**Background**

We sell radio-control parts online to drivers of model cars and builders of large model aircraft. We need a standard-size digital servo with metal gears under our own label. Most returns in this class are stripped gears and motors burnt out by a jammed linkage. Some buyers would rather mend a servo than post it back.

**Goals**

- Stall torque 1.26 N m and speed 545 degrees/s (60 degrees in 0.11 s), both at 6 V.
- At least 160 degrees of commanded travel, with end stops that stand the stall torque.
- No more than 1.5 degrees of free play at the horn.
- A jammed linkage must not burn it out.
- A pull on the lead must not reach the electrical joints.
- An owner can change worn gears with a screwdriver.
- Shelf price about 25 USD; factory cost no more than 9 USD.

**Constraints**

- 50,000 a year.
- Supply 4.8 to 6.0 V from the receiver, 21 W at most; 1.0 to 2.0 ms command pulse; three-way plug of 2.54 mm pitch.
- The case drops into a tray cut-out of 41.5 x 21 mm. The flexible lead exit may stand out below the tray.
- Tray fixings lie on 49.5 x 10 mm and use grommets with a 4.5 mm neck. The output axis is 10.2 mm from the middle of that pattern, toward one end.
- No more than 32 mm deep below the tray face and 49 mm high overall.
- Output: the standard 25-tooth spline, 5.9 mm over the tips and 3.8 mm long, with an M3 horn screw. Horns are 10 to 25 mm in radius.
- No more than 65 g.
- -10 to 50 °C, with dust and grit; no immersion.

## Design

## What the horn asks of the inside

The shortest horn gives the worst side load: 1.26 N m / 10 mm = 126 N on the spline. The cut-out limits the case to about 20.5 mm wide, so with 1.2 mm walls no gear can exceed about 18 mm. The motor must fit the same width.

| Choice | Taken | Alternative, and why it loses |
|---|---|---|
| Motor | Brushed, iron core | Brushless needs a three-phase bridge and rotor sensing; coreless costs more. The 9 USD aim decides. |
| Reduction | Four spur meshes | Three meshes need wheels too big for the case (below). |
| Gear axes | Two pins, one of them shared by two gears | One axis per gear, in a row, takes 9.03 + 9.62 + 9.62 + 11.2 = 39.5 mm between end axes, longer than the room inside. |
| Output bearings | Two ball bearings | Plain bores use up the torque margin (below). |
| Position sensor | Potentiometer | A magnetic sensor has no wiper to wear, but adds a magnet and a second board. Cost decides. |
| Case | All plastic | An aluminium middle cools better, but has 1.8 times the density and needs machining. |

## Torque and speed from a 17 mm motor

A 17 x 18.5 mm motor stands upright at the end away from the spline. Near the deck, where the draft thickens the corner screw posts, it clears them by only 0.1 mm, so a larger one would not fit. It is rated 17,700 rpm and 12 mN m at 4 A.

The 21 W limit allows 3.5 A at 6 V, which gives 10.5 mN m. The meshes are 49:11, 53:11, 36:11 and 32:12, 187:1 in all.

- Torque: 0.0105 x 187 x 0.67 = 1.32 N m. The efficiency of 0.67 is an estimate; the target needs 0.64.
- Speed: 17,000 rpm / 187 = 91 rpm, or 545 degrees/s. This leaves 4 % of the motor's speed for drag.

With three meshes and the same last pair, the first two would need 8.4:1 each. An 11-tooth pinion of module 0.3 then asks for a 92-tooth wheel, 28 mm across.

## Folding four meshes over the motor

The first and third gears turn on a centre pin. The second turns on an outer pin only 0.6 mm off the motor's axis, so a tower on the gear deck bridges the motor pinion and carries that pin. The second wheel is a hollow top hat that covers the tower.

At stall the output teeth carry 1.26 N m / 8 mm = 157 N. They overlap their pinion by 4.0 mm: 157 / (4.0 x 0.5) = 79 MPa, or about 160 MPa with the tooth form and load sharing counted. The root notch may bring it near 300 MPa, an estimate close to the yield of brass. Each tooth of the last pinion works 2.67 times as often.

Teeth that strip in flight can bring a large model down on someone, so the last two meshes are all tempered steel: the output gear, the third wheel, which is stressed alike, and both their pinions. The steel yields at more than twice 300 MPa. It costs more to cut, so the first and second wheels are brass, which cuts fast and cheaply. The second pinion has 0.85 mm under its teeth; a bronze sleeve takes 0.29 mm of it and leaves the steel 0.56 mm, so that pinion needs a test at stall. So does the brass second wheel, at 22 N / (1.2 x 0.3) = 61 MPa.

The centre pin bends under the third gear's two meshes: 85 N x 6.55 mm / 0.785 mm³ = 710 MPa. Both pins are therefore hardened. The gears run on them in bronze, reamed to 2.02 mm. Brass bushes spread the load of three pin ends into the plastic; the outer pin's lower end is knurled and pressed straight into the tower.

A hob cannot cut up to a larger wheel, so each compound gear is a pinion pressed into its wheel. Stub teeth on the spigots of the first and second pinions bite in their brass wheels. They would not bite in steel, so the third pinion has a plain 4.9 mm spigot, below the roots of its teeth, pressed in 0.008 to 0.018 mm tight. That leaves spigot and bore 0.005 mm of tolerance each, finer than turning and reaming hold in a long run, so the spigot is ground and the bore honed. The loosest press grips with 96 MPa over 1.75 mm and, at a friction of 0.12, holds 0.12 x 96 x 3.14 x 4.9² x 1.75 / 2 = 760 N mm, or 0.76 N m; stall asks for 1.26 x 12 / 32 = 0.47 N m. The tightest squeezes the pinion's bore to about 690 MPa, just under the yield of this steel, about 750 MPa. That is a typical value, so the bar's certificate must confirm it before release.

## Carrying the output shaft

The bearings are 6 x 10 x 2.5 mm, 8.7 mm apart at mid-width. The horn load acts 4.55 mm above the upper one, which takes 126 x 13.25 / 8.7 = 192 N; the lower takes 66 N. Plain bores at a friction of 0.15 would cost 0.15 x 258 N x 3 mm = 0.12 N m, twice the 0.06 N m margin.

The lower bearing sits on a hollow post of the deck, inside a recess under the output gear. The potentiometer's shaft rises through the post into an acetal fork in the gear. The fork springs onto the shaft's flats, so the reading has no lost motion.

A 1.6 mm steel pin in the output gear meets two braced lugs in the top cover at 95 degrees each way. At 6.2 mm radius, stall torque puts 203 N on it.

## Play at the horn

Each tooth of the last three meshes is thinned by 0.02 mm. In the last mesh that gives 0.04 / 8 rad = 0.29 degrees; all four add up to about 0.45. Slack in the centre distances, pins and bearings brings the estimate to 1.0 degree. Less thinning would leave too little for the scatter of the moulded seats.

## Surviving a jam

The board limits current to 3.5 A and falls back to a third after 1 s of full drive without movement. The motor then heats at 1.17² x 1.5 ohm = 2 W. Whether the winding and the closed plastic case stand that at 50 °C isn't shown: the temperature rise must be worked out and measured, and the fallback current lowered if it is too high. The board works the four bridge switches separately, so it can coast, drive or brake.

## Pieces at 50,000 a year

This volume pays for moulds and a blanking die. The gears stay turned and hobbed, for tooth accuracy.

| Piece | Material | Process |
|---|---|---|
| Top cover, middle case, bottom cover | PBT-GF30 | Injection moulded; 0.5 degree draft |
| Output gear | 42CrMo4, tempered bar | Turned, milled, hobbed |
| Motor pinion; first and second wheels | Brass C360 | Turned, hobbed |
| First pinion | Phosphor bronze | Turned, reamed, hobbed |
| Second and third pinions; third wheel | 42CrMo4, tempered bar | Turned, reamed, hobbed; third pinion's spigot ground, third wheel's bore honed |
| Pinion sleeves (2, of different sizes) | Phosphor bronze | Turned, reamed |
| Pin bushes (3) | Brass C360 | Turned |
| Drive key | Acetal | Injection moulded |
| Potentiometer retainer | Stainless spring steel 301 | Stamped |
| Strain relief | TPE | Injection moulded |
| Control board | FR4 | Etched, placed, reflowed |
| Label | PET | Die cut |

Bought: motor, potentiometer, bearings, pins, screws, and the lead with its plug (3 A lasting, 5 A for seconds).

## Lead and wires

The lead's three cores are glued into a soft strain relief. Its inner flange bears on the end wall, so a pull goes into the case. The neck is 0.4 mm higher than its notch, and the closed case clamps it. Three looped wires join the potentiometer to the board, long enough for the board to lift out.

## Building it, and opening it again

1. Press the lower bush and outer pin into the middle case. Fit the potentiometer, its retainer and the motor.
2. Solder the board, with its lead, to the motor's tags.
3. Set the centre pin, first gear, second gear and lower bearing.
4. Slide the output gear over the bearing and the sensor's flats. The third gear follows, since its wheel overhangs the output wheel.
5. Fit the top cover with its bushes and bearing, then the bottom cover, and drive four 2 x 30 mm screws from below.

An owner takes off the horn and removes the same four screws, and the gears lift off in reverse order. Only the motor pinion stays, since it is pressed on the motor's shaft. I propose to offer it as a spare set, on its motor in a middle case with the board, lead, potentiometer, outer pin, lower bush and lower bearing already fitted; the owner moves the centre pin and the other gears across, and pays more for it than for a gear. The seller has still to agree to stock it.

## Check against the brief

| Target | Verdict |
|---|---|
| 1.26 N m | To be tested; 1.32 calculated, a thin margin |
| 545 degrees/s | To be tested; calculated at the target, with no reserve; a shortfall needs less drag or a motor of the same size that slows less under load, as another ratio only trades torque for speed |
| Travel 160 degrees | To be tested; 190 between the stops, 180 to be set in the firmware |
| Stops stand stall | To be tested, also for impact |
| Play 1.5 degrees | To be tested; 1.0 estimated |
| Jam; supply, pulse and 21 W | To be tested; they rest on the board and on firmware still to be written |
| Lead pull | To be tested |
| Gear change by the owner | Met for the output gear and the three compound gears, behind four cross-recess screws; missed for the pressed-on motor pinion unless the seller stocks its spare set, which goes in with the same screwdriver |
| Cut-out 41.5 x 21 | Met: case 40.7 x 20.5 |
| Depth 32, height 49 | Met: 29 and 44.4 |
| Tray, spline, horn screw, plug | Met: 49.5 x 10 mm pattern, 4.5 mm holes, axis at 10.2 mm; 25 teeth, 5.9 mm over the tips, 3.8 mm long; M3; three-way, 2.54 mm |
| 65 g | To be tested; about 62 g is the design figure: 57.5 g for the pieces as drawn, some 3 g for the lead and 1 g for the board's components |
| -10 to 50 °C, grit | To be tested; the lips at the seams have gaps, and the shaft has an open 0.1 mm gap; if grit gets in, it needs a seal, which isn't in the model yet |
| 9 USD; about 25 USD on the shelf | Neither is costed, and quotes for all pieces are needed before release; the factory cost is served by the brushed motor, potentiometer, brass first and second wheels and plastic case, while the steel of the last two meshes, and the grinding and honing for the third gear's press, add to it |

These weak spots stay open:

- Long running at stall, or a crash, will wear or strip the brass teeth. Replaceable gears answer the wear, but not a failure in flight: the brass second wheel and the sleeved second pinion must pass their tests first, or the wheel must become steel and the pinion thicker under its teeth.
- The stub teeth of the first and second gears bite only 0.025 mm deep in their wheels, so their holding torque needs testing, as does that of the third gear's plain press.
- With the tooth load added, the upper bearing can see about 230 N. Catalogues give an MR106 a static rating of about 220 N, so a stronger bearing or a wider spacing is needed, checked against the supplier's figure.

design.py (build123d, millimetres) builds the pieces and their assembly, and ends with product, the parts list, where each made piece names the folder of its shop programs. Its other words: bodies: what moves as one, the first standing still; joins: how the copies of a body hold; joints: a tree, each at 0 in the pose drawn; flexible: thin and springy; stops: copies that meet at the end of a range; couples: gears, screws, belts and cables; cables: drawn only; order: each copy with the way it comes from, and how far; show: about six seconds of the product at work; yearly: how many are made in a year; spec: the ratings, loads, sizes and flows of such a product; drives: what moves each axis; tolerances: datums, sizes and fits that matter, by piece. Part 1 of 2:

FILE: design.py
"""Standard-size digital servo with metal gears."""
import math
from collections import namedtuple

from build123d import *

# Heights ending in _Z or _TOP are above the servo's base; places along the case are from its middle.

# Case
LENGTH, WIDTH, HEIGHT = 40.7, 20.5, 39.5
CORNER_R = 0.8
EDGE_R, FOOT_R, SEAM_BREAK = 0.2, 0.15, 0.1  # blends on edges and at the foot of steps; the line along each seam
INSIDE_R, ROOT_R = 0.4, 0.3  # inside corners of the mouldings: upright, and at floors and ribs
LOWER_SEAM_Z, UPPER_SEAM_Z = 2.8, 27.4
DRAFT = 0.5
SHUT_OFF = 3  # draft where the steel of a mould shuts on steel
WALL = 1.2
LIP_T, LIP_H, LIP_PLAY = 0.85, 1, 0.08  # register at the seams
LIP_GAP = 5  # where the second wheel passes
LEAD_IN = 0.3

# Top cover
SHOULDER_Z, LOW_SHOULDER_Z, SLOPE_X = 39.1, 36.2, -1.8
HOOD_FOOT = (-18.8, -17.7, 9.25)  # x of the nose, x of its corners, half width
HOOD_CROWN = (-14.3, -13.4, 9.0)
HOOD_ROOM = (-18.2, -15.9, 9.25)  # its foot, as the gear room follows it
PLATE_END_X, PLATE_W = 19.4, 18.2
WAVE_X, WAVE_DEPTH, WAVE_PITCH, GROOVE_W = -0.2, 1.2, 8.6, 1.2  # a wavy groove parts hood and plate
BOSS_FOOT_D, BOSS_CONE_D, BOSS_D = 12.5, 10.8, 10.4
BOSS_CONE_Z, BOSS_TOP = 40.2, 40.5
SHAFT_HOLE_D = 6.2
EAR_SPAN, EAR_W, EAR_T, EAR_Z = 55, 17.6, 2.7, 29
MOUNT_PITCH, MOUNT_D, MOUNT_SLOT = (49.5, 10), 4.5, 2.7  # standard servo mounting pattern
EAR_RIB_SPAN, EAR_RIB_W, EAR_RIB_H = 48.6, 1.8, 0.7
LABEL_X, LABEL_L, LABEL_W, LABEL_R, LABEL_T = -7.6, 11.4, 17, 1.2, 0.1
LUG_T, LUG_Z, BRACE_T, BRACE_FOOT_X = 2.4, 33.9, 2, 1.5  # travel stops

# Case screws
SCREW_PITCH = (35.4, 15.2)
SCREW_D, SCREW_L, SCREW_THREAD_L, SCREW_THREAD_PITCH = 2, 30, 9, 0.6
SCREW_HEAD_D, SCREW_HEAD_H, SCREW_SEAT_Z = 3, 1.3, 2
PILOT_D, PILOT_TOPS = 1.7, (35.2, 37.5)  # at the motor end and the spline end
PASSAGE_D, COUNTERBORE_D, POST_R, COVER_POST_R = 2.15, 3.2, 2, 1.85

# Gear train, greased: 20 degree involute teeth, shifted to suit the centre distances
# Each tooth is thinned by its backlash. With the play of the pins and bearings the output has 1 degree of lash.
Gear = namedtuple("Gear", "module teeth shift backlash pressure", defaults=(20,))
MOTOR_PINION, FIRST_WHEEL, MOTOR_CENTRES = Gear(0.3, 11, 0.4, 0.025), Gear(0.3, 49, -0.4, 0.025), 9.03
FIRST_PINION, SECOND_WHEEL, PIN_CENTRES = Gear(0.3, 11, 0.4, 0.02), Gear(0.3, 53, -0.4, 0.02), 9.62
SECOND_PINION, THIRD_WHEEL = Gear(0.4, 11, 0.4, 0.02), Gear(0.4, 36, 0.15, 0.02)
THIRD_PINION, OUTPUT_WHEEL, OUTPUT_CENTRES = Gear(0.5, 12, 0.3, 0.02), Gear(0.5, 32, 0.1, 0.02), 11.2


def tip_d(gear):
    return gear.module * (gear.teeth + 2 + 2 * gear.shift)


def root_d(gear):
    return tip_d(gear) - 4.5 * gear.module


OUTPUT_X = 10.2
CENTRE_X = OUTPUT_X - OUTPUT_CENTRES
OUTER_X = CENTRE_X - PIN_CENTRES
MOTOR_X = CENTRE_X - MOTOR_CENTRES
TRAVEL = 95  # each way from the middle to the stops; the controller ends its travel at 90

# Pins and bushes
PIN_D, CENTRE_PIN_L, OUTER_PIN_L = 2, 14, 10
STOP_PIN_D, STOP_PIN_L = 1.6, 6
OUTER_KNURL, STOP_KNURL = (2.02, 0.4, 1.8), (1.68, 1.1, 2.4)  # diameter where it bites, plain pilot, length; a knurl is drawn plain
RUNNING_BORE = 2.02  # of each compound gear, in bronze from end to end
SECOND_SLEEVE_SEAT_D, SLEEVE_SEAT_D, SLEEVE_PRESS = 2.6, 3, 0.02  # the steel second and third pinions run on sleeves
BUSH_D, BUSH_L, BUSH_BORE, BUSH_PROUD = 3.6, 1.9, 2.01, 0.3  # a bush bottoms in its seat, and its end stands proud as a thrust face
BUSH_LEAD, PIN_LEAD = 0.25, 0.2  # chamfers on the bush, and on the pins and their holes
BUSH_SEAT_D, BUSH_BOSS_D = 3.56, 5.8  # the bush's knurl bites in its seat; it is drawn at its mean diameter
LOWER_THRUST_Z, UPPER_THRUST_Z = 25.8, 36.4  # the faces of the bushes

# Compound gears: one end of each pinion is turned down to a spigot, which is pressed in its wheel and ends flush with it
# A spigot larger than the roots keeps stub teeth, which bite in brass; the third, in a steel wheel, is smaller and plain.
# Each pin's gears have 0.3 of end play; where it is all taken up, gears that overlap still pass 0.25 or more apart.
PRESS, BREAK = 0.05, 0.15
Pinion = namedtuple("Pinion", "gear face seat_d wheel_t bore press", defaults=(RUNNING_BORE, PRESS))
FIRST = Pinion(FIRST_PINION, 2.4, 3.3, 1)
SECOND = Pinion(SECOND_PINION, 4.25, 4.2, 1.5, SECOND_SLEEVE_SEAT_D)
THIRD = Pinion(THIRD_PINION, 4.7, 4.9, 2.2, SLEEVE_SEAT_D, 0.018)
FIRST_Z, SECOND_Z, THIRD_TOP = 25.9, 30.5, 36.3  # ends of the spigots
SECOND_WHEEL_T, HAT_D, HAT_BORE, HAT_H = 1.2, 11, 9.2, 4.45
MOTOR_PINION_L, MOTOR_PINION_Z = 2.1, 24.9

# Output gear; its heights are above its own underside
OUTPUT_Z = 28
BEARING_BORE, BEARING_D, BEARING_W = 6, 10, 2.5  # ball bearing MR106
INNER_RING_D, OUTER_RING_BORE, BALL_D, BALLS = 7.1, 8.9, 1.2, 11
RING_RELIEF_D, RING_RELIEF = 8.6, 0.2  # keeps a shoulder off the other ring
RECESS_D, JOURNAL_D = 10.01, 5.99  # both slide on: each bearing is pressed only by the ring that sits in the case
COVER_SEAT_D, COVER_RIBS_D, COVER_RIBS = 10.06, 9.9, 12  # crush ribs take up the mouldings' tolerance
POST_D, POST_RIBS_D, POST_RIBS, CRUSH_RIB_R = 5.94, 6.06, 8, 0.5
SKIRT_D, SKIRT_H, OUTPUT_WHEEL_T = 12, 1.2, 4.2
COLLAR_D, COLLAR_H = 6.7, 8.7
SPLINE_TEETH, SPLINE_D, SPLINE_ROOT_D, SPLINE_ANGLE = 25, 5.9, 5.25, 90  # standard 25-tooth servo spline
OUTPUT_H, SPLINE_CHAMFER = 16.4, 0.6
SPLINE_H = 12.6  # up to here the journal fills the cover's hole
HORN_THREAD, HORN_THREAD_L, HORN_CORE_D, HORN_CORE_L, HORN_MOUTH_D = 3, 5, 2.5, 6.8, 3.5  # M3 horn screw
POCKET_L, POCKET_W, POCKET_R, POCKET_H = 4.6, 3.4, 1.1, 7.2  # takes the drive key
STOP_R, STOP_PIN_IN = 6.2, 3.6
OUTPUT_PLAY = 0.25

# Drive key: a fork whose jaws spring onto the potentiometer's flats, so that it turns it without lash and slides along it
KEY_L, KEY_BASE_T, KEY_PRESS = 4.4, 1.5, 0.08
JAW_W, JAW_SPAN, JAW_ROOT_GAP, JAW_LAND = 2.4, 3.7, 2.1, 0.5
JAW_GRIP = 0.1  # so much closer than the flats: each jaw bears with 3 N
KEY_GATE_W, KEY_GATE_SINK = 1.8, 0.5  # a groove in its back keeps the gate's stub off the pocket's floor

# Middle case
DECK_Z, DECK_TOP = 23.1, 24.7
CASE_WALL = 1.4  # at the deck; the draft thins it toward the rim
TOWER_D, TOWER_CEILING_Z, TOWER_CAP_TOP = 8, 27.25, 28.8
TOWER_POST_D, TOWER_TOP, TOWER_HOLE_D, OUTER_PIN_Z = 4.6, 30.35, 2, 28.05
GEAR_CLEAR = 0.1
POST_BORE, POST_SHOULDER_D, POST_TOP = 3.4, 6.8, 30.4
RIB_T, DECK_RIB_T, DECK_RIB_TOP = 1, 1.6, 27.3
CRADLE_ARC, CRADLE_T, CRADLE_H = 50, 1, 10
CHEEK_L, CHEEK_H, CHEEK_RIB_PITCH, CHEEK_GRIP = 8.4, 3, 6.4, 0.08  # four crush ribs keep the potentiometer from turning
POT_SCREW_PITCH, POT_BOSS_D, TIP_ROOM = 14, 3.7, 0.5
MOTOR_SCREW_SEAT_D, MOTOR_SCREW_SEAT_Z = 3.5, 24.45
LEDGE_X, LEDGE_Y = (2.5, 13.8), 7.9

# Bottom cover
FLOOR_T, BOTTOM_LIP_T = 1.2, 0.9
RELIEF_GROOVE_Z, RELIEF_PLAY = 0.8, 0.1  # the groove for the strain relief's inner flange
END_BEVEL, BEVEL_TOP = 1.1, 2.5

# Motor
MOTOR_D, MOTOR_L, MOTOR_CAP_L, MOTOR_SHAFT_D = 17, 18.5, 1.5, 2
MOTOR_KNURL_D, ARMATURE_D, ARMATURE_L, ARMATURE_DEPTH, AIR_GAP = 2.01, 11, 9, 2.5, 0.3
MOTOR_BOSS_D, MOTOR_BOSS_H, MOTOR_TAIL_D, MOTOR_TAIL_H = 6, 1.5, 4.6, 1.4
MOTOR_SCREW_Y, MOTOR_SCREW_D, MOTOR_SCREW_L, MOTOR_SCREW_HOLE, MOTOR_THREAD_L = 5.9, 1.6, 3, 1.8, 2.1
TAG_Y, TAG_W, TAG_T, TAG_L, TAG_HOLE_D = 5.6, 1.2, 0.3, 2, 1.5

# Potentiometer
POT_L, POT_W, POT_H, POT_BUSH_D, POT_BUSH_H = 11, 10, 4.5, 5, 1.4
POT_SHAFT_D, POT_SHAFT_L, POT_FLATS, POT_FLATS_L = 3, 9.8, 2, 3
POT_TAG_PITCH, POT_TAG_L = 2.5, 1.6
POT_SCREW_L = 5
SEAT_PLAY = 0.12

# Retainer: a leaf across the potentiometer's back, whose dimple presses it on the deck in line with its shaft
RETAINER_L, RETAINER_W, RETAINER_T, RETAINER_R, RETAINER_HOLE_D = 17.2, 5, 0.3, 1, 2.2
DIMPLE_D, DIMPLE_H, RETAINER_PRELOAD = 2.4, 0.35, 0.15

# Control board
BOARD_L, BOARD_W, BOARD_T, BOARD_NOTCH_R = 37.4, 17.4, 1, 2.5
BOARD_Z = DECK_Z - MOTOR_L - BOARD_T
BOARD_PLAY, BOARD_END_X, TAIL_HOLE_D = 0.15, 16.5, 5.2
LEAD_PAD_X, LEAD_PAD_PITCH, LEAD_HOLE_D = 14.8, 2.2, 1
POT_PAD_X, POT_PAD_Y, POT_PAD_PITCH, POT_HOLE_D = 7, -6.9, 2, 0.7

# Lead, strain relief and plug
CORE_D = 1.5
POT_WIRE_D = 0.8
POT_WIRE_LOOP = [((13, 0.5, 15.6), (-1, 0.1, 0), (0, 2.2, 0)), ((3.6, 0.5, 13.4), (-0.5, -0.6, -0.6), (-1, 1.2, 0)),
                 ((5.6, -5.6, 9.2), (0.4, -0.5, -0.8), (0.9, 0.9, 0.3))]  # points, directions and the step from wire to wire
RELIEF_NECK_W, RELIEF_NECK_H, RELIEF_FLANGE_T, RELIEF_RIM = 6.4, 2.6, 1, 0.8
RELIEF_TAIL_L, RELIEF_TAIL_H, RELIEF_TAIL_WALL = 3.5, 3.6, 0.7
RELIEF_SQUEEZE = 0.4  # the neck is higher than its notch, so that the case clamps the lead
COIL_AT, COIL_R, COIL_PITCH, COIL_HEADING, COIL_TURNS = (41.5, -6.5, 7.5), 6.5, 14, -9, 3.25
LEAD_RISE = [((32, -1.5, 3.3), (0.8, -0.25, 0.5)), ((36.6, -3.5, 9.7), (0.45, -0.3, 0.85))]  # points and directions up to the first coil
PLUG_L, PLUG_W, PLUG_T, PLUG_PITCH, PLUG_SOCKET = 14, 8, 2.6, 2.54, 0.9  # three-way receiver plug

UP = (Align.CENTER, Align.CENTER, Align.MIN)
DOWN = (Align.CENTER, Align.CENTER, Align.MAX)


def lean(height, angle=DRAFT):
    return height * math.tan(math.radians(angle))


RIM_SHRINK = lean(UPPER_SEAM_Z - LOWER_SEAM_Z)  # what the draft takes off each side at the lower seam
ROOM_INSET = CASE_WALL - lean(DECK_Z - LOWER_SEAM_Z)  # the middle case's room at the lower seam
END_WALL_X = (LENGTH / 2 - ROOM_INSET, LENGTH / 2 - RIM_SHRINK)
RELIEF_STEP = LIP_PLAY + BOTTOM_LIP_T + lean(LOWER_SEAM_Z)  # so much further in lies the bottom cover's end wall
RELIEF_FLANGE_W = RELIEF_NECK_W + 2 * RELIEF_RIM
BUSH_SEAT_DEPTH = BUSH_L - BUSH_PROUD
POT_BOSS_H = POT_H + DIMPLE_H - RETAINER_PRELOAD
UPPER_BEARING_Z = OUTPUT_Z + COLLAR_H


def drafted(sketch, height, angle=DRAFT):
    """A level sketch extruded up or down, its sides leaning in by angle."""
    way = (0, 0, math.copysign(1, height))
    prisms = []
    for face in sketch.faces():
        with BuildPart() as prism:
            extrude(face, abs(height), dir=way)
            draft(prism.faces().filter_by(Axis.Z, reverse=True), Plane(face.center(), z_dir=way), angle)
        prisms.append(prism.part)
    return prisms


def case_outline(inset=0.0):
    """The plan of the case, drawn in by inset."""
    with BuildSketch() as plan:
        RectangleRounded(LENGTH - 2 * inset, WIDTH - 2 * inset, max(CORNER_R - inset, 0.3))
    return plan.sketch


def room_outline(inset, post_r):
    """The plan of a room inside the walls, round the four screw posts."""
    x, y = LENGTH / 2 - inset, WIDTH / 2 - inset
    with BuildSketch() as plan:
        Rectangle(2 * x, 2 * y)
        with Locations(*[(i * x, j * y) for i in (-1, 1) for j in (-1, 1)]):
            RectangleRounded(2 * (x - SCREW_PITCH[0] / 2 + post_r), 2 * (y - SCREW_PITCH[1] / 2 + post_r), post_r, mode=Mode.SUBTRACT)
        fillet([v for v in plan.vertices() if abs(v.X) > x - 0.01 or abs(v.Y) > y - 0.01], INSIDE_R)
    return plan.sketch


def roots(part, z, way):
    """The edges where walls, ribs and bosses stand on the floor at z (way 1) or hang from the ceiling at z (way -1)."""
    floors = [f for f in part.faces().filter_by(Plane.XY) if abs(f.center().Z - z) < 0.01 and f.normal_at().Z * way > 0]
    of_walls = {e for f in part.faces() if (f.center().Z - z) * way > 0.01 for e in f.edges()}
    return [e for floor in floors for e in floor.edges() if e in of_walls]


def hood_outline(section, inset=0.0):
    """A level section of the hood: a curved nose and straight sides."""
    nose, corner, half = section[0] + inset, section[1] + inset, section[2] - inset
    with BuildSketch() as plan:
        with BuildLine():
            ThreePointArc((corner, half), (nose, 0), (corner, -half))
            Polyline((corner, -half), (0, -half), (0, half), (corner, half))
        make_face()
    return plan.sketch


def behind_wave(x, width):
    """The plan of all that lies between a wavy edge at x and the plate's end."""
    crests = [(x + WAVE_DEPTH * (k % 2), k * WAVE_PITCH / 2) for k in range(-2, 3)]
    with BuildSketch() as plan:
        with BuildLine():
            for a, b in zip(crests, crests[1:]):
                middle = ((a[0] + b[0]) / 2, (a[1] + b[1]) / 2)
                TangentArc(a, middle, tangent=(0, 1))
                TangentArc(b, middle, tangent=(0, -1))
            Polyline(crests[-1], (x, width / 2), (PLATE_END_X, width / 2), (PLATE_END_X, -width / 2), (x, -width / 2), crests[0])
        make_face()
    return plan.sketch


def over_slope(drop):
    """Side view of all that lies over the falling shoulder, lowered by drop."""
    with BuildSketch(Plane.XZ.shift_origin((0, 0, -UPPER_SEAM_Z - drop))) as side:
        Polygon((-LENGTH / 2, LOW_SHOULDER_Z), (SLOPE_X, SHOULDER_Z), (SLOPE_X, BOSS_TOP), (-LENGTH / 2, BOSS_TOP), align=None)
    return side.sketch


def cover_level(z):
    return Plane.XY.offset(z - UPPER_SEAM_Z)


def cover_section(x):
    """An upright plane through the axis at x, in which heights count from the servo's base."""
    return Plane.XZ.shift_origin((x, 0, -UPPER_SEAM_Z))


def make_gear_room():
    """The hollow of the top cover."""
    ceiling = SHOULDER_Z - WALL
    with BuildPart() as room:
        add(drafted(room_outline(WALL, COVER_POST_R), ceiling - UPPER_SEAM_Z))
        extrude(over_slope(WALL), WIDTH, both=True, mode=Mode.SUBTRACT)
        fillet([e for e in room.edges() if e.bounding_box().min.Z > 1 and e.bounding_box().size.Y < WIDTH - 2 * WALL - 1], ROOT_R)
        with BuildPart():
            hood = loft([cover_level(LOW_SHOULDER_Z - WALL) * hood_outline(HOOD_ROOM, WALL), cover_level(ceiling) * hood_outline(HOOD_CROWN, WALL)])
            fillet([e for e in hood.edges() if e.center().Z > LOW_SHOULDER_Z - WALL - UPPER_SEAM_Z + 0.01 and e.center().X < -1], ROOT_R)
    return room.part


def make_top_cover():
    """Origin: the middle of its rim."""
    ceiling, ear_top = SHOULDER_Z - WALL, EAR_Z + EAR_T
    seat_z = UPPER_BEARING_Z + BEARING_W + OUTPUT_PLAY
    gear_room = make_gear_room()
    with BuildPart() as cover:
        extrude(case_outline(), EAR_Z - UPPER_SEAM_Z)
        add(drafted(cover_level(EAR_Z) * case_outline(), SHOULDER_Z - EAR_Z))
        extrude(over_slope(0), WIDTH, both=True, mode=Mode.SUBTRACT)

        # Hood, wavy groove, and the plate round the boss
        loft([cover_level(LOW_SHOULDER_Z) * hood_outline(HOOD_FOOT), cover_level(HEIGHT) * hood_outline(HOOD_CROWN)])
        extrude(cover_level(SHOULDER_Z) * behind_wave(WAVE_X - GROOVE_W, WIDTH), HEIGHT - SHOULDER_Z, dir=(0, 0, 1), mode=Mode.SUBTRACT)
        extrude(cover_level(SHOULDER_Z) * behind_wave(WAVE_X, PLATE_W), HEIGHT - SHOULDER_Z, dir=(0, 0, 1))
        with BuildSketch(cover_section(OUTPUT_X)):
            Polygon((0, HEIGHT), (BOSS_FOOT_D / 2, HEIGHT), (BOSS_CONE_D / 2, BOSS_CONE_Z), (BOSS_D / 2, BOSS_CONE_Z), (BOSS_D / 2 - 0.1, BOSS_TOP), (0, BOSS_TOP), align=None)
        revolve(axis=Axis((OUTPUT_X, 0, 0), (0, 0, 1)))

        # Mounting ears with keyhole slots and a rib
        with BuildSketch(cover_level(EAR_Z), mode=Mode.PRIVATE) as ears:
            RectangleRounded(EAR_SPAN, EAR_W, CORNER_R)
            with GridLocations(*MOUNT_PITCH, 2, 2):
                Circle(MOUNT_D / 2, mode=Mode.SUBTRACT)
            with GridLocations(EAR_SPAN, MOUNT_PITCH[1], 2, 2):
                Rectangle(EAR_SPAN - MOUNT_PITCH[0], MOUNT_SLOT, mode=Mode.SUBTRACT)
        add(drafted(ears.sketch, EAR_T))
        with BuildSketch(cover_level(ear_top)):
            SlotOverall(EAR_RIB_SPAN, EAR_RIB_W)
        extrude(amount=EAR_RIB_H, taper=5)

        top = lambda z: [e for e in cover.edges() if abs(e.bounding_box().min.Z - (z - UPPER_SEAM_Z)) < 0.01 and e.bounding_box().size.Z < 0.01]
        fillet([e for e in top(ear_top + EAR_RIB_H) if abs(e.center().X) > LENGTH / 2], EDGE_R)
        fillet([e for e in top(ear_top) if abs(e.center().Y) > EAR_RIB_W or abs(e.center().X) > MOUNT_PITCH[0] / 2], EDGE_R)
        fillet([e for e in top(HEIGHT) if e.length < math.pi * BOSS_FOOT_D - 1], EDGE_R)
        rim = [e for e in cover.edges() if e.bounding_box().min.Z > LOW_SHOULDER_Z - UPPER_SEAM_Z - 0.01 and (abs(e.center().X) > LENGTH / 2 - CORNER_R or abs(e.center().Y) > WIDTH / 2 - CORNER_R / 2)]
        fillet(rim, EDGE_R)
        feet = [e for e in cover.edges() if e.length > WIDTH / 2 and PLATE_W / 2 - EDGE_R < abs(e.center().Y) < HOOD_FOOT[2] + 0.01
                and LOW_SHOULDER_Z < e.center().Z + UPPER_SEAM_Z < SHOULDER_Z + 0.01]
        fillet(feet, FOOT_R)
        chamfer(top(UPPER_SEAM_Z), SEAM_BREAK)

        # Gear room
        add(gear_room, mode=Mode.SUBTRACT)

        # Bearing boss and the two stop lugs, each braced to the wall
        with BuildSketch(cover_level(UPPER_BEARING_Z)):
            with Locations((OUTPUT_X, 0)):
                Circle(BEARING_D / 2 + WALL)
        extrude(amount=ceiling - UPPER_BEARING_Z)
        lug_angle = TRAVEL + math.degrees(math.asin(STOP_PIN_D / 2 / STOP_R))
        lug_start, lug_end = BEARING_D / 2 + LEAD_IN, WIDTH / 2 - WALL / 4  # both outer corners lie inside the wall
        with BuildSketch(cover_level(LUG_Z), mode=Mode.PRIVATE) as lugs:
            for side in (1, -1):
                with Locations(Location((OUTPUT_X, 0), side * lug_angle)):
                    with Locations(((lug_start + lug_end) / 2, side * LUG_T / 2)):
                        Rectangle(lug_end - lug_start, LUG_T)
                back = (Location((OUTPUT_X, 0), side * lug_angle) * Location((lug_start + BRACE_T / 2 + 0.1, side * LUG_T * 0.55))).position
                SlotArc(Edge.make_line(back, (BRACE_FOOT_X, side * (WIDTH / 2 - WALL), 0)), BRACE_T)
        add(drafted(lugs.sketch, ceiling - LUG_Z, -DRAFT))
        with BuildSketch(cover_section(OUTPUT_X)):
            Polygon((0, UPPER_BEARING_Z), (BEARING_D / 2 + LEAD_IN - 0.05, UPPER_BEARING_Z), (COVER_SEAT_D / 2, UPPER_BEARING_Z + LEAD_IN), (COVER_SEAT_D / 2, seat_z), (RING_RELIEF_D / 2, seat_z),
                    (RING_RELIEF_D / 2, seat_z + RING_RELIEF), (SHAFT_HOLE_D / 2, seat_z + RING_RELIEF), (SHAFT_HOLE_D / 2, BOSS_TOP), (0, BOSS_TOP), align=None)
        revolve(axis=Axis((OUTPUT_X, 0, 0), (0, 0, 1)), mode=Mode.SUBTRACT)
        with Locations(cover_level(seat_z)), Locations((OUTPUT_X, 0)), PolarLocations(COVER_RIBS_D / 2 + CRUSH_RIB_R, COVER_RIBS):
            Cylinder(CRUSH_RIB_R, seat_z - UPPER_BEARING_Z - LEAD_IN, align=DOWN)

        # Seats of the pin bushes
        boss_z = UPPER_THRUST_Z + BUSH_PROUD
        with Locations(cover_level(boss_z)), Locations((CENTRE_X, 0), (OUTER_X, 0)):
            Cylinder(BUSH_BOSS_D / 2, ceiling - boss_z, align=UP)
            Cylinder(BUSH_SEAT_D / 2, BUSH_SEAT_DEPTH, align=UP, mode=Mode.SUBTRACT)
        fillet([e for e in roots(cover.part, ceiling - UPPER_SEAM_Z, -1) if e.length > 2 * BUSH_BOSS_D], ROOT_R)  # round the bosses

        # Pilot holes of the case screws
        for end, top in zip((-1, 1), PILOT_TOPS):
            with Locations((end * SCREW_PITCH[0] / 2, 0)), GridLocations(0, SCREW_PITCH[1], 1, 2):
                Cone(PILOT_D / 2, PILOT_D / 2 - lean(top - UPPER_SEAM_Z), top - UPPER_SEAM_Z, align=UP, mode=Mode.SUBTRACT)
                Cone(SCREW_D / 2, PILOT_D / 2 - 0.05, LEAD_IN, align=UP, mode=Mode.SUBTRACT)
    return cover.part


def make_first_wheel_room():
    """What the tower gives up, so that the first wheel drops straight in and reaches the motor pinion."""
    foot = tip_d(FIRST_WHEEL) / 2 + GEAR_CLEAR
    waist = foot + lean(TOWER_CEILING_Z - DECK_TOP, SHUT_OFF)
    with BuildPart() as room:
        with BuildSketch(cover_section(CENTRE_X)):
            Polygon((0, DECK_TOP), (foot, DECK_TOP), (waist, TOWER_CEILING_Z), (waist + lean(TOWER_TOP + 1 - TOWER_CEILING_Z), TOWER_TOP + 1), (0, TOWER_TOP + 1), align=None)
        revolve(axis=Axis((CENTRE_X, 0, 0), (0, 0, 1)))
    return room.part


def make_middle_case():
    """Origin: the middle of its top rim."""
    depth, room_h = UPPER_SEAM_Z - LOWER_SEAM_Z, DECK_Z - LOWER_SEAM_Z
    wheel_room = make_first_wheel_room()
    with BuildPart() as case:
        add(drafted(case_outline(), -depth))
        chamfer(case.edges().group_by(Axis.Z)[0], SEAM_BREAK)
        add(drafted(cover_level(LOWER_SEAM_Z) * room_outline(ROOM_INSET, POST_R), room_h), mode=Mode.SUBTRACT)

        add(drafted(room_outline(WALL, POST_R), DECK_TOP - UPPER_SEAM_Z), mode=Mode.SUBTRACT)

        # Two lips locate the top cover: their backs meet its walls, their ends its screw posts
        lip_l, lip_y = SCREW_PITCH[0] - 2 * (COVER_POST_R + LIP_PLAY), WIDTH / 2 - WALL - LIP_PLAY
        with BuildSketch():
            RectangleRounded(lip_l, 2 * lip_y, INSIDE_R + LIP_PLAY)
            Rectangle(LENGTH, 2 * (lip_y - LIP_T), mode=Mode.SUBTRACT)
            with Locations((OUTER_X, 0)):
                Rectangle(LIP_GAP, WIDTH, mode=Mode.SUBTRACT)
        extrude(amount=LIP_H)
        chamfer([e for e in case.edges().group_by(Axis.Z)[-1] if abs(e.center().Y) > lip_y - LIP_T + 0.01], LEAD_IN)
        with BuildSketch(mode=Mode.PRIVATE) as ledges:
            with GridLocations(0, 2 * lip_y - LIP_T + WALL / 2, 1, 2):
                Rectangle(lip_l, LIP_T + WALL / 2)
            with Locations((OUTER_X, 0)):
                Rectangle(LIP_GAP, WIDTH, mode=Mode.SUBTRACT)
        add(drafted(ledges.sketch, DECK_TOP - UPPER_SEAM_Z, -DRAFT))

        # Tower over the motor pinion, with the seat of the outer pin
        with BuildSketch(cover_level(DECK_TOP)):
            with Locations((MOTOR_X, 0)):
                Circle(TOWER_D / 2)
        extrude(amount=TOWER_CAP_TOP - DECK_TOP, taper=DRAFT)
        with BuildSketch(cover_level(TOWER_CAP_TOP)):
            with Locations((OUTER_X, 0)):
                Circle(TOWER_POST_D / 2)
        extrude(amount=TOWER_TOP - TOWER_CAP_TOP, taper=DRAFT)
        add(wheel_room, mode=Mode.SUBTRACT)
        with Locations(cover_level(OUTER_PIN_Z)), Locations((OUTER_X, 0)):
            Cylinder(TOWER_HOLE_D / 2, TOWER_TOP - OUTER_PIN_Z, align=UP, mode=Mode.SUBTRACT)
        with BuildSketch(cover_level(DECK_Z)):
            with Locations((MOTOR_X, 0)):
                Circle((MOTOR_BOSS_D + SEAT_PLAY) / 2)
        extrude(amount=TOWER_CEILING_Z - DECK_Z, taper=DRAFT, mode=Mode.SUBTRACT)
        with Locations(cover_level(MOTOR_SCREW_SEAT_Z)), Locations((MOTOR_X, MOTOR_SCREW_Y), (MOTOR_X, -MOTOR_SCREW_Y)):
            Cylinder(MOTOR_SCREW_HOLE / 2, MOTOR_SCREW_SEAT_Z - DECK_Z, align=DOWN, mode=Mode.SUBTRACT)
            Cylinder(MOTOR_SCREW_SEAT_D / 2, DECK_TOP - MOTOR_SCREW_SEAT_Z, align=UP, mode=Mode.SUBTRACT)

        # Pad for the centre pin's bush
        pad_top = LOWER_THRUST_Z - BUSH_PROUD
        with BuildSketch(cover_level(DECK_TOP)):
            with Locations((CENTRE_X, 0)):
                Circle(BUSH_BOSS_D / 2)
        extrude(amount=pad_top - DECK_TOP)
        with Locations(cover_level(pad_top)), Locations((CENTRE_X, 0)):
            Cylinder(BUSH_SEAT_D / 2, BUSH_SEAT_DEPTH, align=DOWN, mode=Mode.SUBTRACT)

        # Hollow post for the lower bearing, braced to three walls
        with BuildSketch(cover_level(DECK_TOP)):
            with Locations((OUTPUT_X, 0)):
                Rectangle(DECK_RIB_T, WIDTH - WALL)
                Rectangle((LENGTH - WALL) / 2 - OUTPUT_X, DECK_RIB_T, align=(Align.MIN, Align.CENTER))
        extrude(amount=DECK_RIB_TOP - DECK_TOP, taper=1)
        with BuildSketch(cover_section(OUTPUT_X)):
            Polygon((0, DECK_TOP), (POST_SHOULDER_D / 2 + lean(OUTPUT_Z - DECK_TOP, 1), DECK_TOP), (POST_SHOULDER_D / 2, OUTPUT_Z), (POST_D / 2, OUTPUT_Z), (POST_D / 2, POST_TOP - LEAD_IN),
                    (POST_D / 2 - LEAD_IN, POST_TOP), (0, POST_TOP), align=None)
        revolve(axis=Axis((OUTPUT_X, 0, 0), (0, 0, 1)))
        with Locations(cover_level(OUTPUT_Z)), Locations((OUTPUT_X, 0)), PolarLocations(POST_RIBS_D / 2 - CRUSH_RIB_R, POST_RIBS):
            Cylinder(CRUSH_RIB_R, POST_TOP - LEAD_IN - OUTPUT_Z, align=UP)
        with BuildSketch(cover_section(OUTPUT_X)):
            seat_r = (POT_BUSH_D + SEAT_PLAY) / 2
            Polygon((0, DECK_Z), (seat_r + LEAD_IN, DECK_Z), (seat_r, DECK_Z + LEAD_IN), (seat_r, DECK_TOP), (POST_BORE / 2 + lean(POST_TOP - DECK_TOP), DECK_TOP), (POST_BORE / 2, POST_TOP), (0, POST_TOP), align=None)
        revolve(axis=Axis((OUTPUT_X, 0, 0), (0, 0, 1)), mode=Mode.SUBTRACT)

        # Under the deck: the motor's cradle, and on each side of the potentiometer a cheek and a screw boss
        with BuildSketch(cover_level(DECK_Z), mode=Mode.PRIVATE) as cradle:
            with Locations((MOTOR_X, 0)):
                SlotArc(Edge.make_circle((MOTOR_D + CRADLE_T) / 2 + SEAT_PLAY, start_angle=-CRADLE_ARC, end_angle=CRADLE_ARC), CRADLE_T)
        add(drafted(cradle.sketch, -CRADLE_H))
        with BuildSketch(cover_level(DECK_Z), mode=Mode.PRIVATE) as cheeks:
            with Locations((OUTPUT_X, 0)), GridLocations(0, POT_W + RIB_T + SEAT_PLAY, 1, 2):
                SlotOverall(CHEEK_L, RIB_T)
        add(drafted(cheeks.sketch, -CHEEK_H))
        with BuildSketch(cover_level(DECK_Z), mode=Mode.PRIVATE) as bosses:
            with Locations((OUTPUT_X, 0)), PolarLocations(POT_SCREW_PITCH / 2, 2, start_angle=90):
                Circle(POT_BOSS_D / 2)
                Rectangle((WIDTH - CASE_WALL - POT_SCREW_PITCH) / 2, POT_BOSS_D, align=(Align.MIN, Align.CENTER))
        add(drafted(bosses.sketch, -POT_BOSS_H))
        pilot_l = POT_SCREW_L - RETAINER_T + TIP_ROOM
        with Locations(cover_level(DECK_Z - POT_BOSS_H)), Locations((OUTPUT_X, 0)), GridLocations(0, POT_SCREW_PITCH, 1, 2):
            Cone(PILOT_D / 2 + lean(pilot_l) / 2, PILOT_D / 2 - lean(pilot_l) / 2, pilot_l, align=UP, mode=Mode.SUBTRACT)
            Cone(SCREW_D / 2, PILOT_D / 2 - 0.05, LEAD_IN, align=UP, mode=Mode.SUBTRACT)

        # Ribs whose ends keep the board down
        ledge_z = BOARD_Z + BOARD_T + BOARD_PLAY
        with BuildSketch(cover_level(ledge_z), mode=Mode.PRIVATE) as ribs:
            with Locations(*[(x, side * (LEDGE_Y + WIDTH / 2 - RIB_T) / 2) for x in LEDGE_X for side in (1, -1)]):
                Rectangle(RIB_T - 0.2, WIDTH / 2 - RIB_T - LEDGE_Y)
        add(drafted(ribs.sketch, DECK_Z - ledge_z, -DRAFT))

        # Roots of all that stands on the deck or hangs from it
        fillet(roots(case.part, DECK_Z - UPPER_SEAM_Z, -1), ROOT_R)
        fillet([e for e in roots(case.part, DECK_TOP - UPPER_SEAM_Z, 1) if math.hypot(e.center().X - MOTOR_X, e.center().Y) > TOWER_D / 2 + 0.01], ROOT_R)

        # Crush ribs on the cheeks
        with Locations(cover_level(DECK_Z)), Locations((OUTPUT_X, 0)), GridLocations(CHEEK_RIB_PITCH, POT_W - CHEEK_GRIP + 2 * CRUSH_RIB_R, 2, 2):
            Cylinder(CRUSH_RIB_R, CHEEK_H - LEAD_IN, align=DOWN)

        # Screw passages, cored from both ends, and the notch for the strain relief
        with Locations(cover_level((UPPER_SEAM_Z + LOWER_SEAM_Z) / 2)), GridLocations(*SCREW_PITCH, 2, 2):
            Cone(PASSAGE_D / 2, PASSAGE_D / 2 + lean(depth / 2), depth / 2, align=UP, mode=Mode.SUBTRACT)
            Cone(PASSAGE_D / 2 + lean(depth / 2), PASSAGE_D / 2, depth / 2, align=DOWN, mode=Mode.SUBTRACT)
        with Locations(cover_level(LOWER_SEAM_Z)), Locations((LENGTH / 2, 0)):
            Box(2 * CASE_WALL, RELIEF_NECK_W, RELIEF_NECK_H, mode=Mode.SUBTRACT)
    return case.part


def make_bottom_cover():
    """Origin: the middle of its underside."""
    lip_top, end_x = BOARD_Z - BOARD_PLAY, END_WALL_X[1]
    with BuildPart() as cover:
        add(drafted(Plane.XY.offset(LOWER_SEAM_Z) * case_outline(RIM_SHRINK), -LOWER_SEAM_Z))
        with BuildSketch(Plane.XZ):
            Polygon((end_x - END_BEVEL, 0), (end_x + 1, 0), (end_x + 1, BEVEL_TOP), (end_x, BEVEL_TOP), align=None)
        extrude(amount=WIDTH, both=True, mode=Mode.SUBTRACT)
        chamfer(cover.faces().sort_by(Axis.Z)[0].edges(), EDGE_R)

        # Lip that locates it in the middle case and backs the board
        add(drafted(Plane.XY.offset(LOWER_SEAM_Z) * room_outline(ROOM_INSET + LIP_PLAY, POST_R + LEAD_IN / 2), lip_top - LOWER_SEAM_Z, SHUT_OFF))
        add(drafted(Plane.XY.offset(lip_top) * room_outline(ROOM_INSET + LIP_PLAY + BOTTOM_LIP_T, POST_R + LEAD_IN / 2 + BOTTOM_LIP_T), FLOOR_T - lip_top), mode=Mode.SUBTRACT)
        fillet(roots(cover.part, FLOOR_T, 1), ROOT_R)

        # Notch for the strain relief; for its inner flange a gap in the lip and a groove in the floor
        with Locations((END_WALL_X[0], 0, LOWER_SEAM_Z - RELIEF_NECK_H / 2)):
            Box(2 * CASE_WALL, RELIEF_NECK_W, lip_top, align=UP, mode=Mode.SUBTRACT)
        with Locations((END_WALL_X[0], 0, LOWER_SEAM_Z)):
            Box(2 * CASE_WALL, RELIEF_FLANGE_W + 2 * RELIEF_PLAY, lip_top, align=UP, mode=Mode.SUBTRACT)
        with Locations((END_WALL_X[0] - RELIEF_STEP, 0, RELIEF_GROOVE_Z)):
            Box(RELIEF_FLANGE_T + RELIEF_PLAY, RELIEF_FLANGE_W + 2 * RELIEF_PLAY, FLOOR_T + ROOT_R - RELIEF_GROOVE_Z, align=(Align.MAX, Align.CENTER, Align.MIN), mode=Mode.SUBTRACT)

        # Screw holes; at the bevel their counterbores open to the end
        with GridLocations(*SCREW_PITCH, 2, 2):
            Cylinder(PASSAGE_D / 2, LOWER_SEAM_Z, align=UP, mode=Mode.SUBTRACT)
            Cylinder(COUNTERBORE_D / 2, SCREW_SEAT_Z, align=UP, mode=Mode.SUBTRACT)
        with Locations((SCREW_PITCH[0] / 2, 0)), GridLocations(0, SCREW_PITCH[1], 1, 2):
            Box(COUNTERBORE_D, COUNTERBORE_D, SCREW_SEAT_Z, align=(Align.MIN, Align.CENTER, Align.MIN), mode=Mode.SUBTRACT)
    return cover.part


def tooth_gaps(gear, z):
    """The gaps between the involute teeth of a gear, at height z; a tooth points along +x."""
    angle = math.radians(gear.pressure)
    pitch_r, tip_r = gear.module * gear.teeth / 2, tip_d(gear) / 2
    base_r, root_r = pitch_r * math.cos(angle), root_d(gear) / 2
    thickness = gear.module * (math.pi / 2 + 2 * gear.shift * math.tan(angle)) - gear.backlash
    involute = lambda a: math.tan(a) - a

    def flank(r, side):
        half_tooth = thickness / (2 * pitch_r) + involute(angle) - involute(math.acos(min(base_r / r, 1)))
        half_gap = math.pi / gear.teeth - half_tooth
        return r * math.cos(half_gap), side * r * math.sin(half_gap)

    start_r, end_r = max(base_r, root_r), tip_r + 0.02
    radii = [start_r + (end_r - start_r) * (k / 5) ** 1.5 for k in range(6)]
    with BuildSketch() as gap:
        with BuildLine():
            for side in (1, -1):
                Spline([flank(r, side) for r in radii])
                if root_r < base_r:
                    Line(flank(root_r, side), flank(base_r, side))
            ThreePointArc(flank(root_r, 1), (root_r, 0), flank(root_r, -1))
            Polyline(flank(end_r, 1), (end_r + gear.module, 0), flank(end_r, -1))
        make_face()
    with BuildSketch(Plane.XY.offset(z)) as gaps:
        with PolarLocations(0, gear.teeth, start_angle=180 / gear.teeth):
            add(gap.sketch)
    return gaps.sketch


def turned_section(profile):
    """Half the section of a turned piece, from its (diameter, height) corners."""
    with BuildSketch(Plane.XZ) as section:
        Polygon([(d / 2, z) for d, z in profile], align=None)
    return section.sketch


def spline_groove():
    """One V groove of the spline, on the +x side; it runs out in a cone."""
    depth = (JOURNAL_D - SPLINE_ROOT_D) / 2 + 0.02
    half = depth * math.tan(math.radians(SPLINE_ANGLE / 2))
    with BuildPart() as groove:
        with BuildSketch(Plane.XY.offset(SPLINE_H)) as vee:
            with Locations((SPLINE_ROOT_D / 2, 0)):
                Polygon((0, 0), (depth, -half), (depth, half), align=None)
        extrude(amount=OUTPUT_H - SPLINE_H)
        with BuildSketch(Plane.XY.offset(SPLINE_H)):
            add(vee.sketch_local)
            split(bisect_by=Plane.XZ)
        revolve(axis=Axis((0, 0, SPLINE_H), (1, 0, 0)), revolution_arc=180)
    return groove.part


def make_output_gear():
    """Wheel, shaft and spline in one. Origin: its underside."""
    wheel_d, wheel_top = tip_d(OUTPUT_WHEEL), SKIRT_H + OUTPUT_WHEEL_T
    recess_h, core_z = BEARING_W + RING_RELIEF, OUTPUT_H - HORN_CORE_L
    groove = spline_groove()
    with BuildPart() as gear:
        revolve(turned_section([
            (0, recess_h), (RING_RELIEF_D - 2 * RING_RELIEF, recess_h), (RING_RELIEF_D, BEARING_W), (RECESS_D, BEARING_W), (RECESS_D, LEAD_IN), (BEARING_D + 2 * LEAD_IN, 0),
            (SKIRT_D, 0), (SKIRT_D, SKIRT_H), (wheel_d - 2 * BREAK, SKIRT_H), (wheel_d, SKIRT_H + BREAK), (wheel_d, wheel_top - BREAK), (wheel_d - 2 * BREAK, wheel_top),
            (COLLAR_D, wheel_top), (COLLAR_D, COLLAR_H), (JOURNAL_D, COLLAR_H), (JOURNAL_D, SPLINE_H - BREAK), (SPLINE_D, SPLINE_H),
            (SPLINE_D, OUTPUT_H - SPLINE_CHAMFER), (SPLINE_D - 2 * SPLINE_CHAMFER, OUTPUT_H),
            (HORN_MOUTH_D, OUTPUT_H), (HORN_THREAD, OUTPUT_H - (HORN_MOUTH_D - HORN_THREAD) / 2), (HORN_THREAD, OUTPUT_H - HORN_THREAD_L),
            (HORN_CORE_D, OUTPUT_H - HORN_THREAD_L), (HORN_CORE_D, core_z), (0, core_z - 0.3 * HORN_CORE_D)]), Axis.Z)
        extrude(tooth_gaps(OUTPUT_WHEEL, SKIRT_H), OUTPUT_WHEEL_T, mode=Mode.SUBTRACT)
        with PolarLocations(0, SPLINE_TEETH):
            add(groove, mode=Mode.SUBTRACT)
        with BuildSketch(Plane.XY.offset(recess_h)):
            RectangleRounded(POCKET_W, POCKET_L, POCKET_R)
        extrude(amount=POCKET_H - recess_h, mode=Mode.SUBTRACT)
        with Locations((STOP_R, 0, wheel_top)):
            Cylinder(STOP_PIN_D / 2, STOP_PIN_IN, align=DOWN, mode=Mode.SUBTRACT)
    return gear.part


def make_drive_key():
    """Origin: the back of its base."""
    gap, mouth_x = POT_FLATS - JAW_GRIP, KEY_L - LEAD_IN
    with BuildPart() as key:
        with BuildSketch(Plane.YZ):
            RectangleRounded(POCKET_L + KEY_PRESS, POCKET_W + KEY_PRESS, POCKET_R + KEY_PRESS / 2)
        extrude(amount=KEY_BASE_T)
        chamfer(key.faces().sort_by(Axis.X)[0].edges(), LEAD_IN)
        Box(2 * KEY_GATE_SINK, KEY_GATE_W, POCKET_L, mode=Mode.SUBTRACT)
        with BuildSketch():
            Polygon((KEY_BASE_T, JAW_ROOT_GAP / 2), (mouth_x - JAW_LAND, gap / 2), (mouth_x, gap / 2), (KEY_L, gap / 2 + LEAD_IN),
                    (KEY_L, JAW_SPAN / 2), (KEY_BASE_T, JAW_SPAN / 2), align=None)
            mirror(about=Plane.XZ)
        extrude(amount=JAW_W / 2, both=True)
        fillet([e for e in key.edges().filter_by(Axis.Z) if abs(e.center().X - KEY_BASE_T) < 0.01 and abs(e.center().Y) < JAW_SPAN / 2 - 0.01], ROOT_R)
    return key.part


def pinion_l(pinion):
    return pinion.wheel_t + pinion.face


def compound_pinion(pinion):
    """A pinion with a spigot for its wheel. Origin: the spigot's end.."""
    d, spigot_d, top = tip_d(pinion.gear), pinion.seat_d + pinion.press, pinion_l(pinion)
    with BuildPart() as part:
        revolve(turned_section([(pinion.bore, 0), (spigot_d - 2 * LEAD_IN, 0), (spigot_d, LEAD_IN), (spigot_d, pinion.wheel_t), (d, pinion.wheel_t),
                                (d, top), (pinion.bore, top)]), Axis.Z)
        extrude(tooth_gaps(pinion.gear, 0), top, mode=Mode.SUBTRACT)
    return part.part


def make_first_pinion():
    return compound_pinion(FIRST)


def make_second_pinion():
    return compound_pinion(SECOND)


def make_third_pinion():
    return compound_pinion(THIRD)


def running_sleeve(pinion):
    """Origin: its leading end.."""
    with BuildPart() as sleeve:
        Cylinder((pinion.bore + SLEEVE_PRESS) / 2, pinion_l(pinion), align=UP)
        chamfer(sleeve.edges().sort_by(Axis.Z)[0], BREAK)
        Hole(RUNNING_BORE / 2)
    return sleeve.part


def make_second_pinion_sleeve():
    return running_sleeve(SECOND)


def make_pinion_sleeve():
    return running_sleeve(THIRD)


def flat_wheel(gear, bore, thickness, mouths=2):
    """A plain spur gear with a reamed bore, broken at the top or at both mouths. Origin: its underside.."""
    with BuildPart() as wheel:
        Cylinder(tip_d(gear) / 2, thickness, align=UP)
        Hole(bore / 2)
        chamfer(wheel.edges().filter_by(GeomType.CIRCLE).group_by(SortBy.RADIUS)[0].sort_by(Axis.Z)[-mouths:], BREAK)
        extrude(tooth_gaps(gear, 0), thickness, mode=Mode.SUBTRACT)
    return wheel.part


def make_motor_pinion():
    return flat_wheel(MOTOR_PINION, MOTOR_SHAFT_D, MOTOR_PINION_L)


def make_first_wheel():
    return flat_wheel(FIRST_WHEEL, FIRST.seat_d, FIRST.wheel_t, mouths=1)


def make_third_wheel():
    return flat_wheel(THIRD_WHEEL, THIRD.seat_d, THIRD.wheel_t)


def make_second_wheel():
    """The top hat that covers the tower. Origin: its underside.."""
    d, crown_z = tip_d(SECOND_WHEEL), HAT_H - SECOND.wheel_t
    with BuildPart() as wheel:
        revolve(turned_section([(HAT_BORE, 0), (d, 0), (d, SECOND_WHEEL_T), (HAT_D, SECOND_WHEEL_T), (HAT_D, HAT_H - LEAD_IN), (HAT_D - 2 * LEAD_IN, HAT_H),
                                (SECOND.seat_d + 2 * BREAK, HAT_H), (SECOND.seat_d, HAT_H - BREAK), (SECOND.seat_d, crown_z), (HAT_BORE, crown_z)]), Axis.Z)
        extrude(tooth_gaps(SECOND_WHEEL, 0), SECOND_WHEEL_T, mode=Mode.SUBTRACT)
    return wheel.part


def make_pin_bush():
    """Alike at both ends. Origin: one of them.."""
    with BuildPart() as bush:
        Cylinder(BUSH_D / 2, BUSH_L, align=UP)
        chamfer(bush.edges().filter_by(GeomType.CIRCLE), BUSH_LEAD)
        Hole(BUSH_BORE / 2)
        chamfer(bush.edges().filter_by(GeomType.CIRCLE).sort_by(SortBy.RADIUS)[:2], PIN_LEAD)
    return bush.part


def make_potentiometer_retainer():
    """Origin: the middle of the face under the screws' heads.."""
    with BuildPart() as leaf:
        with BuildSketch():
            RectangleRounded(RETAINER_W, RETAINER_L, RETAINER_R)
            with GridLocations(0, POT_SCREW_PITCH, 1, 2):
                Circle(RETAINER_HOLE_D / 2, mode=Mode.SUBTRACT)
        extrude(amount=RETAINER_T)
        with Locations((0, 0, RETAINER_T)):
            Cone(DIMPLE_D / 2 + DIMPLE_H, DIMPLE_D / 2, DIMPLE_H, align=UP)
        Cone(DIMPLE_D / 2 + DIMPLE_H, DIMPLE_D / 2, DIMPLE_H, align=UP, mode=Mode.SUBTRACT)
    return leaf.part


LEAD_PADS = [(LEAD_PAD_X, k * LEAD_PAD_PITCH) for k in (1, 0, -1)]  # ground, supply, signal
POT_PADS = [(POT_PAD_X + k * POT_PAD_PITCH, POT_PAD_Y) for k in (1, 0, -1)]  # ground, wiper, reference
MOTOR_PADS = [(MOTOR_X, TAG_Y), (MOTOR_X, -TAG_Y)]


def make_control_board():
    """Origin: on its underside, at the middle of the case.."""
    with BuildPart() as board:
        with BuildSketch():
            Rectangle(BOARD_L, BOARD_W)
            with GridLocations(BOARD_L, BOARD_W, 2, 2):
                RectangleRounded(BOARD_L - SCREW_PITCH[0] + 2 * BOARD_NOTCH_R, BOARD_W - SCREW_PITCH[1] + 2 * BOARD_NOTCH_R, BOARD_NOTCH_R, mode=Mode.SUBTRACT)
            with Locations((BOARD_END_X, 0)):
                Rectangle(BOARD_L, BOARD_W, align=(Align.MIN, Align.CENTER), mode=Mode.SUBTRACT)
        extrude(amount=BOARD_T)
        for places, d in (([(MOTOR_X, 0)], TAIL_HOLE_D), (MOTOR_PADS, TAG_HOLE_D), (LEAD_PADS, LEAD_HOLE_D), (POT_PADS, POT_HOLE_D)):
            with Locations(*places):
                Hole(d / 2)
    return board.part


def make_strain_relief():
    """Origin: the middle of the lead's way, on the inner face of the end wall.."""
    neck_l, neck_h = END_WALL_X[1] - END_WALL_X[0] + LIP_PLAY, RELIEF_NECK_H + RELIEF_SQUEEZE
    inner_l, tail_x, top = RELIEF_STEP + RELIEF_FLANGE_T, neck_l + RELIEF_FLANGE_T, neck_h / 2 + RELIEF_RIM
    with BuildPart() as relief:
        with Locations((-inner_l, 0)):
            Box(inner_l + neck_l, RELIEF_NECK_W, neck_h, align=(Align.MIN, Align.CENTER, Align.CENTER))
            # The inner flange bears all round: above the seam on the middle case, below it on the bottom cover
            Box(inner_l, RELIEF_FLANGE_W, top, align=(Align.MIN, Align.CENTER, Align.MIN))
            Box(RELIEF_FLANGE_T, RELIEF_FLANGE_W, LOWER_SEAM_Z - RELIEF_GROOVE_Z, align=(Align.MIN, Align.CENTER, Align.MAX))
        with Locations((neck_l, 0)):
            Box(RELIEF_FLANGE_T, RELIEF_FLANGE_W, 2 * top, align=(Align.MIN, Align.CENTER, Align.CENTER))
        with BuildSketch(Plane.YZ.offset(tail_x)):
            RectangleRounded(RELIEF_NECK_W, RELIEF_TAIL_H, CORNER_R)
        with BuildSketch(Plane.YZ.offset(tail_x + RELIEF_TAIL_L)):
            RectangleRounded(3 * CORE_D + 2 * RELIEF_TAIL_WALL, CORE_D + 2 * RELIEF_TAIL_WALL, CORNER_R + 0.4)
        loft()
        with BuildSketch(Plane.YZ):
            SlotOverall(3 * CORE_D, CORE_D)
        extrude(amount=tail_x + RELIEF_TAIL_L, both=True, mode=Mode.SUBTRACT)
    return relief.part

def make_label():
    with BuildPart() as label:
        with BuildSketch():
            RectangleRounded(LABEL_L, LABEL_W, LABEL_R)
        extrude(amount=LABEL_T)
    return label.part



def make_motor():
    """Origin: the front face; the can lies below."""
    with BuildPart() as motor:
        Cylinder(MOTOR_D / 2, MOTOR_L - MOTOR_CAP_L, align=DOWN)
        fillet(motor.edges().sort_by(Axis.Z)[-1], 0.7)
        Cylinder(MOTOR_D / 2 - 0.5, MOTOR_L, align=DOWN)
        Cylinder(MOTOR_BOSS_D / 2, MOTOR_BOSS_H, align=UP)
        chamfer(motor.edges().sort_by(Axis.Z)[-1], LEAD_IN)
        with Locations((0, 0, -MOTOR_L)):
            Cylinder(MOTOR_TAIL_D / 2, MOTOR_TAIL_H, align=DOWN)
            with GridLocations(0, 2 * TAG_Y, 1, 2):
                Box(TAG_W, TAG_T, TAG_L, align=DOWN)
        with Locations((0, 0, -MOTOR_L)):
            Cylinder(MOTOR_SHAFT_D / 2 + 0.02, MOTOR_L + MOTOR_BOSS_H, align=UP, mode=Mode.SUBTRACT)
        with Locations((0, 0, -ARMATURE_DEPTH)):
            Cylinder(ARMATURE_D / 2 + AIR_GAP, MOTOR_L - MOTOR_CAP_L - ARMATURE_DEPTH, align=DOWN, mode=Mode.SUBTRACT)
        with GridLocations(0, 2 * MOTOR_SCREW_Y, 1, 2):
            Cylinder(MOTOR_SCREW_D / 2, MOTOR_THREAD_L, align=DOWN, mode=Mode.SUBTRACT)
    return motor.part


def make_motor_rotor():
    top = MOTOR_PINION_Z + MOTOR_PINION_L - DECK_Z
    with BuildPart() as rotor:
        with Locations((0, 0, top)):
            Cylinder(MOTOR_SHAFT_D / 2, top + MOTOR_L - 0.1, align=DOWN)
            Cylinder(MOTOR_KNURL_D / 2, MOTOR_PINION_L, align=DOWN)  # a fine knurl, whose crests bite in the pinion; drawn plain at its mean diameter
        chamfer(rotor.edges().sort_by(Axis.Z)[-1], LEAD_IN)
        with BuildSketch(Plane.XY.offset(-ARMATURE_DEPTH - 1)):  # three wound poles
            Circle(ARMATURE_D / 2)
            with PolarLocations(ARMATURE_D / 2, 3):
                Rectangle(ARMATURE_D / 2, 1, mode=Mode.SUBTRACT)
        extrude(amount=-ARMATURE_L)
        with Locations((0, 0, MOTOR_CAP_L + 0.1 - MOTOR_L)):
            Cylinder(MOTOR_SHAFT_D, ARMATURE_L / 3, align=UP)  # commutator
    return rotor.part


def make_potentiometer():
    """Origin: the face that seats on the deck."""
    with BuildPart() as pot:
        with BuildSketch():
            RectangleRounded(POT_L, POT_W, 1)
        extrude(amount=-POT_H)
        chamfer(pot.edges().group_by(Axis.Z)[-1], LEAD_IN)
        Cylinder(POT_BUSH_D / 2, POT_BUSH_H, align=UP)
        with Locations((0, 0, POT_BUSH_H)):
            Cylinder(POT_SHAFT_D / 2 + 0.02, POT_BUSH_H + POT_H - 1, align=DOWN, mode=Mode.SUBTRACT)
        with Locations((POT_L / 2, 0, 1 - POT_H)), GridLocations(0, POT_TAG_PITCH, 1, 3):
            Box(POT_TAG_L, TAG_W, TAG_T, align=(Align.MIN, Align.CENTER, Align.MIN))
    return pot.part


def make_potentiometer_shaft():
    with BuildPart() as shaft:
        with Locations((0, 0, POT_SHAFT_L)):
            Cylinder(POT_SHAFT_D / 2, POT_SHAFT_L + POT_H - 1.1, align=DOWN)
            with GridLocations(0, POT_FLATS + POT_SHAFT_D, 1, 2):
                Box(POT_SHAFT_D, POT_SHAFT_D, POT_FLATS_L, align=DOWN, mode=Mode.SUBTRACT)
        chamfer(shaft.faces().sort_by(Axis.Z)[-1].edges(), LEAD_IN)
    return shaft.part


def make_bearing_inner_ring():
    with BuildPart() as ring:
        Cylinder(INNER_RING_D / 2, BEARING_W, align=UP)
        Hole(BEARING_BORE / 2)
        chamfer(ring.edges().filter_by(GeomType.CIRCLE), 0.1)
        with Locations((0, 0, BEARING_W / 2)):
            Torus((BEARING_BORE + BEARING_D) / 4, BALL_D / 2 + 0.02, mode=Mode.SUBTRACT)
    return ring.part


def make_bearing_outer_ring():
    """The balls are drawn fast to this ring, without their cage"""
    with BuildPart() as ring:
        Cylinder(BEARING_D / 2, BEARING_W, align=UP)
        Hole(OUTER_RING_BORE / 2)
        chamfer(ring.edges().filter_by(GeomType.CIRCLE), 0.1)
        with Locations((0, 0, BEARING_W / 2)), PolarLocations((BEARING_BORE + BEARING_D) / 4, BALLS, start_angle=180):
            Sphere(BALL_D / 2, rotation=(0, 0, 180))
    return ring.part


def dowel_pin(d, length):
    with BuildPart() as pin:
        Cylinder(d / 2, length, align=UP)
        chamfer(pin.edges().filter_by(GeomType.CIRCLE), PIN_LEAD)
    return pin.part


def knurled_pin(d, length, knurl):
    """Origin: the end that is pressed in."""
    knurl_d, pilot_l, knurl_l = knurl
    with BuildPart() as pin:
        add(dowel_pin(d, length))
        with Locations((0, 0, pilot_l)):
            Cylinder(knurl_d / 2, knurl_l, align=UP)
    return pin.part


def pan_screw(d, length, head_d, head_h):
    """Cross-recess screw. Origin: under the head; the shank points down."""
    with BuildPart() as screw:
        Cylinder(head_d / 2, head_h, align=UP)
        fillet(screw.edges().sort_by(Axis.Z)[-1], head_h / 2)
        Cylinder(d / 2, length, align=DOWN)
        chamfer(screw.edges().sort_by(Axis.Z)[0], d / 8)
        with BuildSketch(Plane.XY.offset(head_h)):
            Rectangle(0.55 * head_d, 0.15 * head_d)
            Rectangle(0.15 * head_d, 0.55 * head_d)
        extrude(amount=-0.65 * head_h, mode=Mode.SUBTRACT)
    return screw.part


def make_plug():
    """Lies flat; the lead enters at x = 0."""
    with BuildPart() as plug:
        Box(PLUG_L, PLUG_W, PLUG_T, align=(Align.MIN, Align.CENTER, Align.MIN))
        chamfer(plug.edges().filter_by(Axis.X).group_by(Axis.Z)[-1], 0.6)  # keys it in the receiver
        with Locations((PLUG_L, 0, PLUG_T / 2)), GridLocations(0, PLUG_PITCH, 1, 3):
            Box(PLUG_L, PLUG_SOCKET, PLUG_SOCKET, mode=Mode.SUBTRACT)
        with Locations((PLUG_L / 2, 0, PLUG_T)), GridLocations(0, PLUG_PITCH, 1, 3):
            Box(PLUG_L / 4, 1.4, 0.8, mode=Mode.SUBTRACT)  # latch windows
    return plug.part


COIL = Location(COIL_AT, COIL_HEADING)
PLUG = COIL * Location((2 * COIL_R, -COIL_PITCH * (COIL_TURNS + 0.8), -COIL_AT[2]), -50)
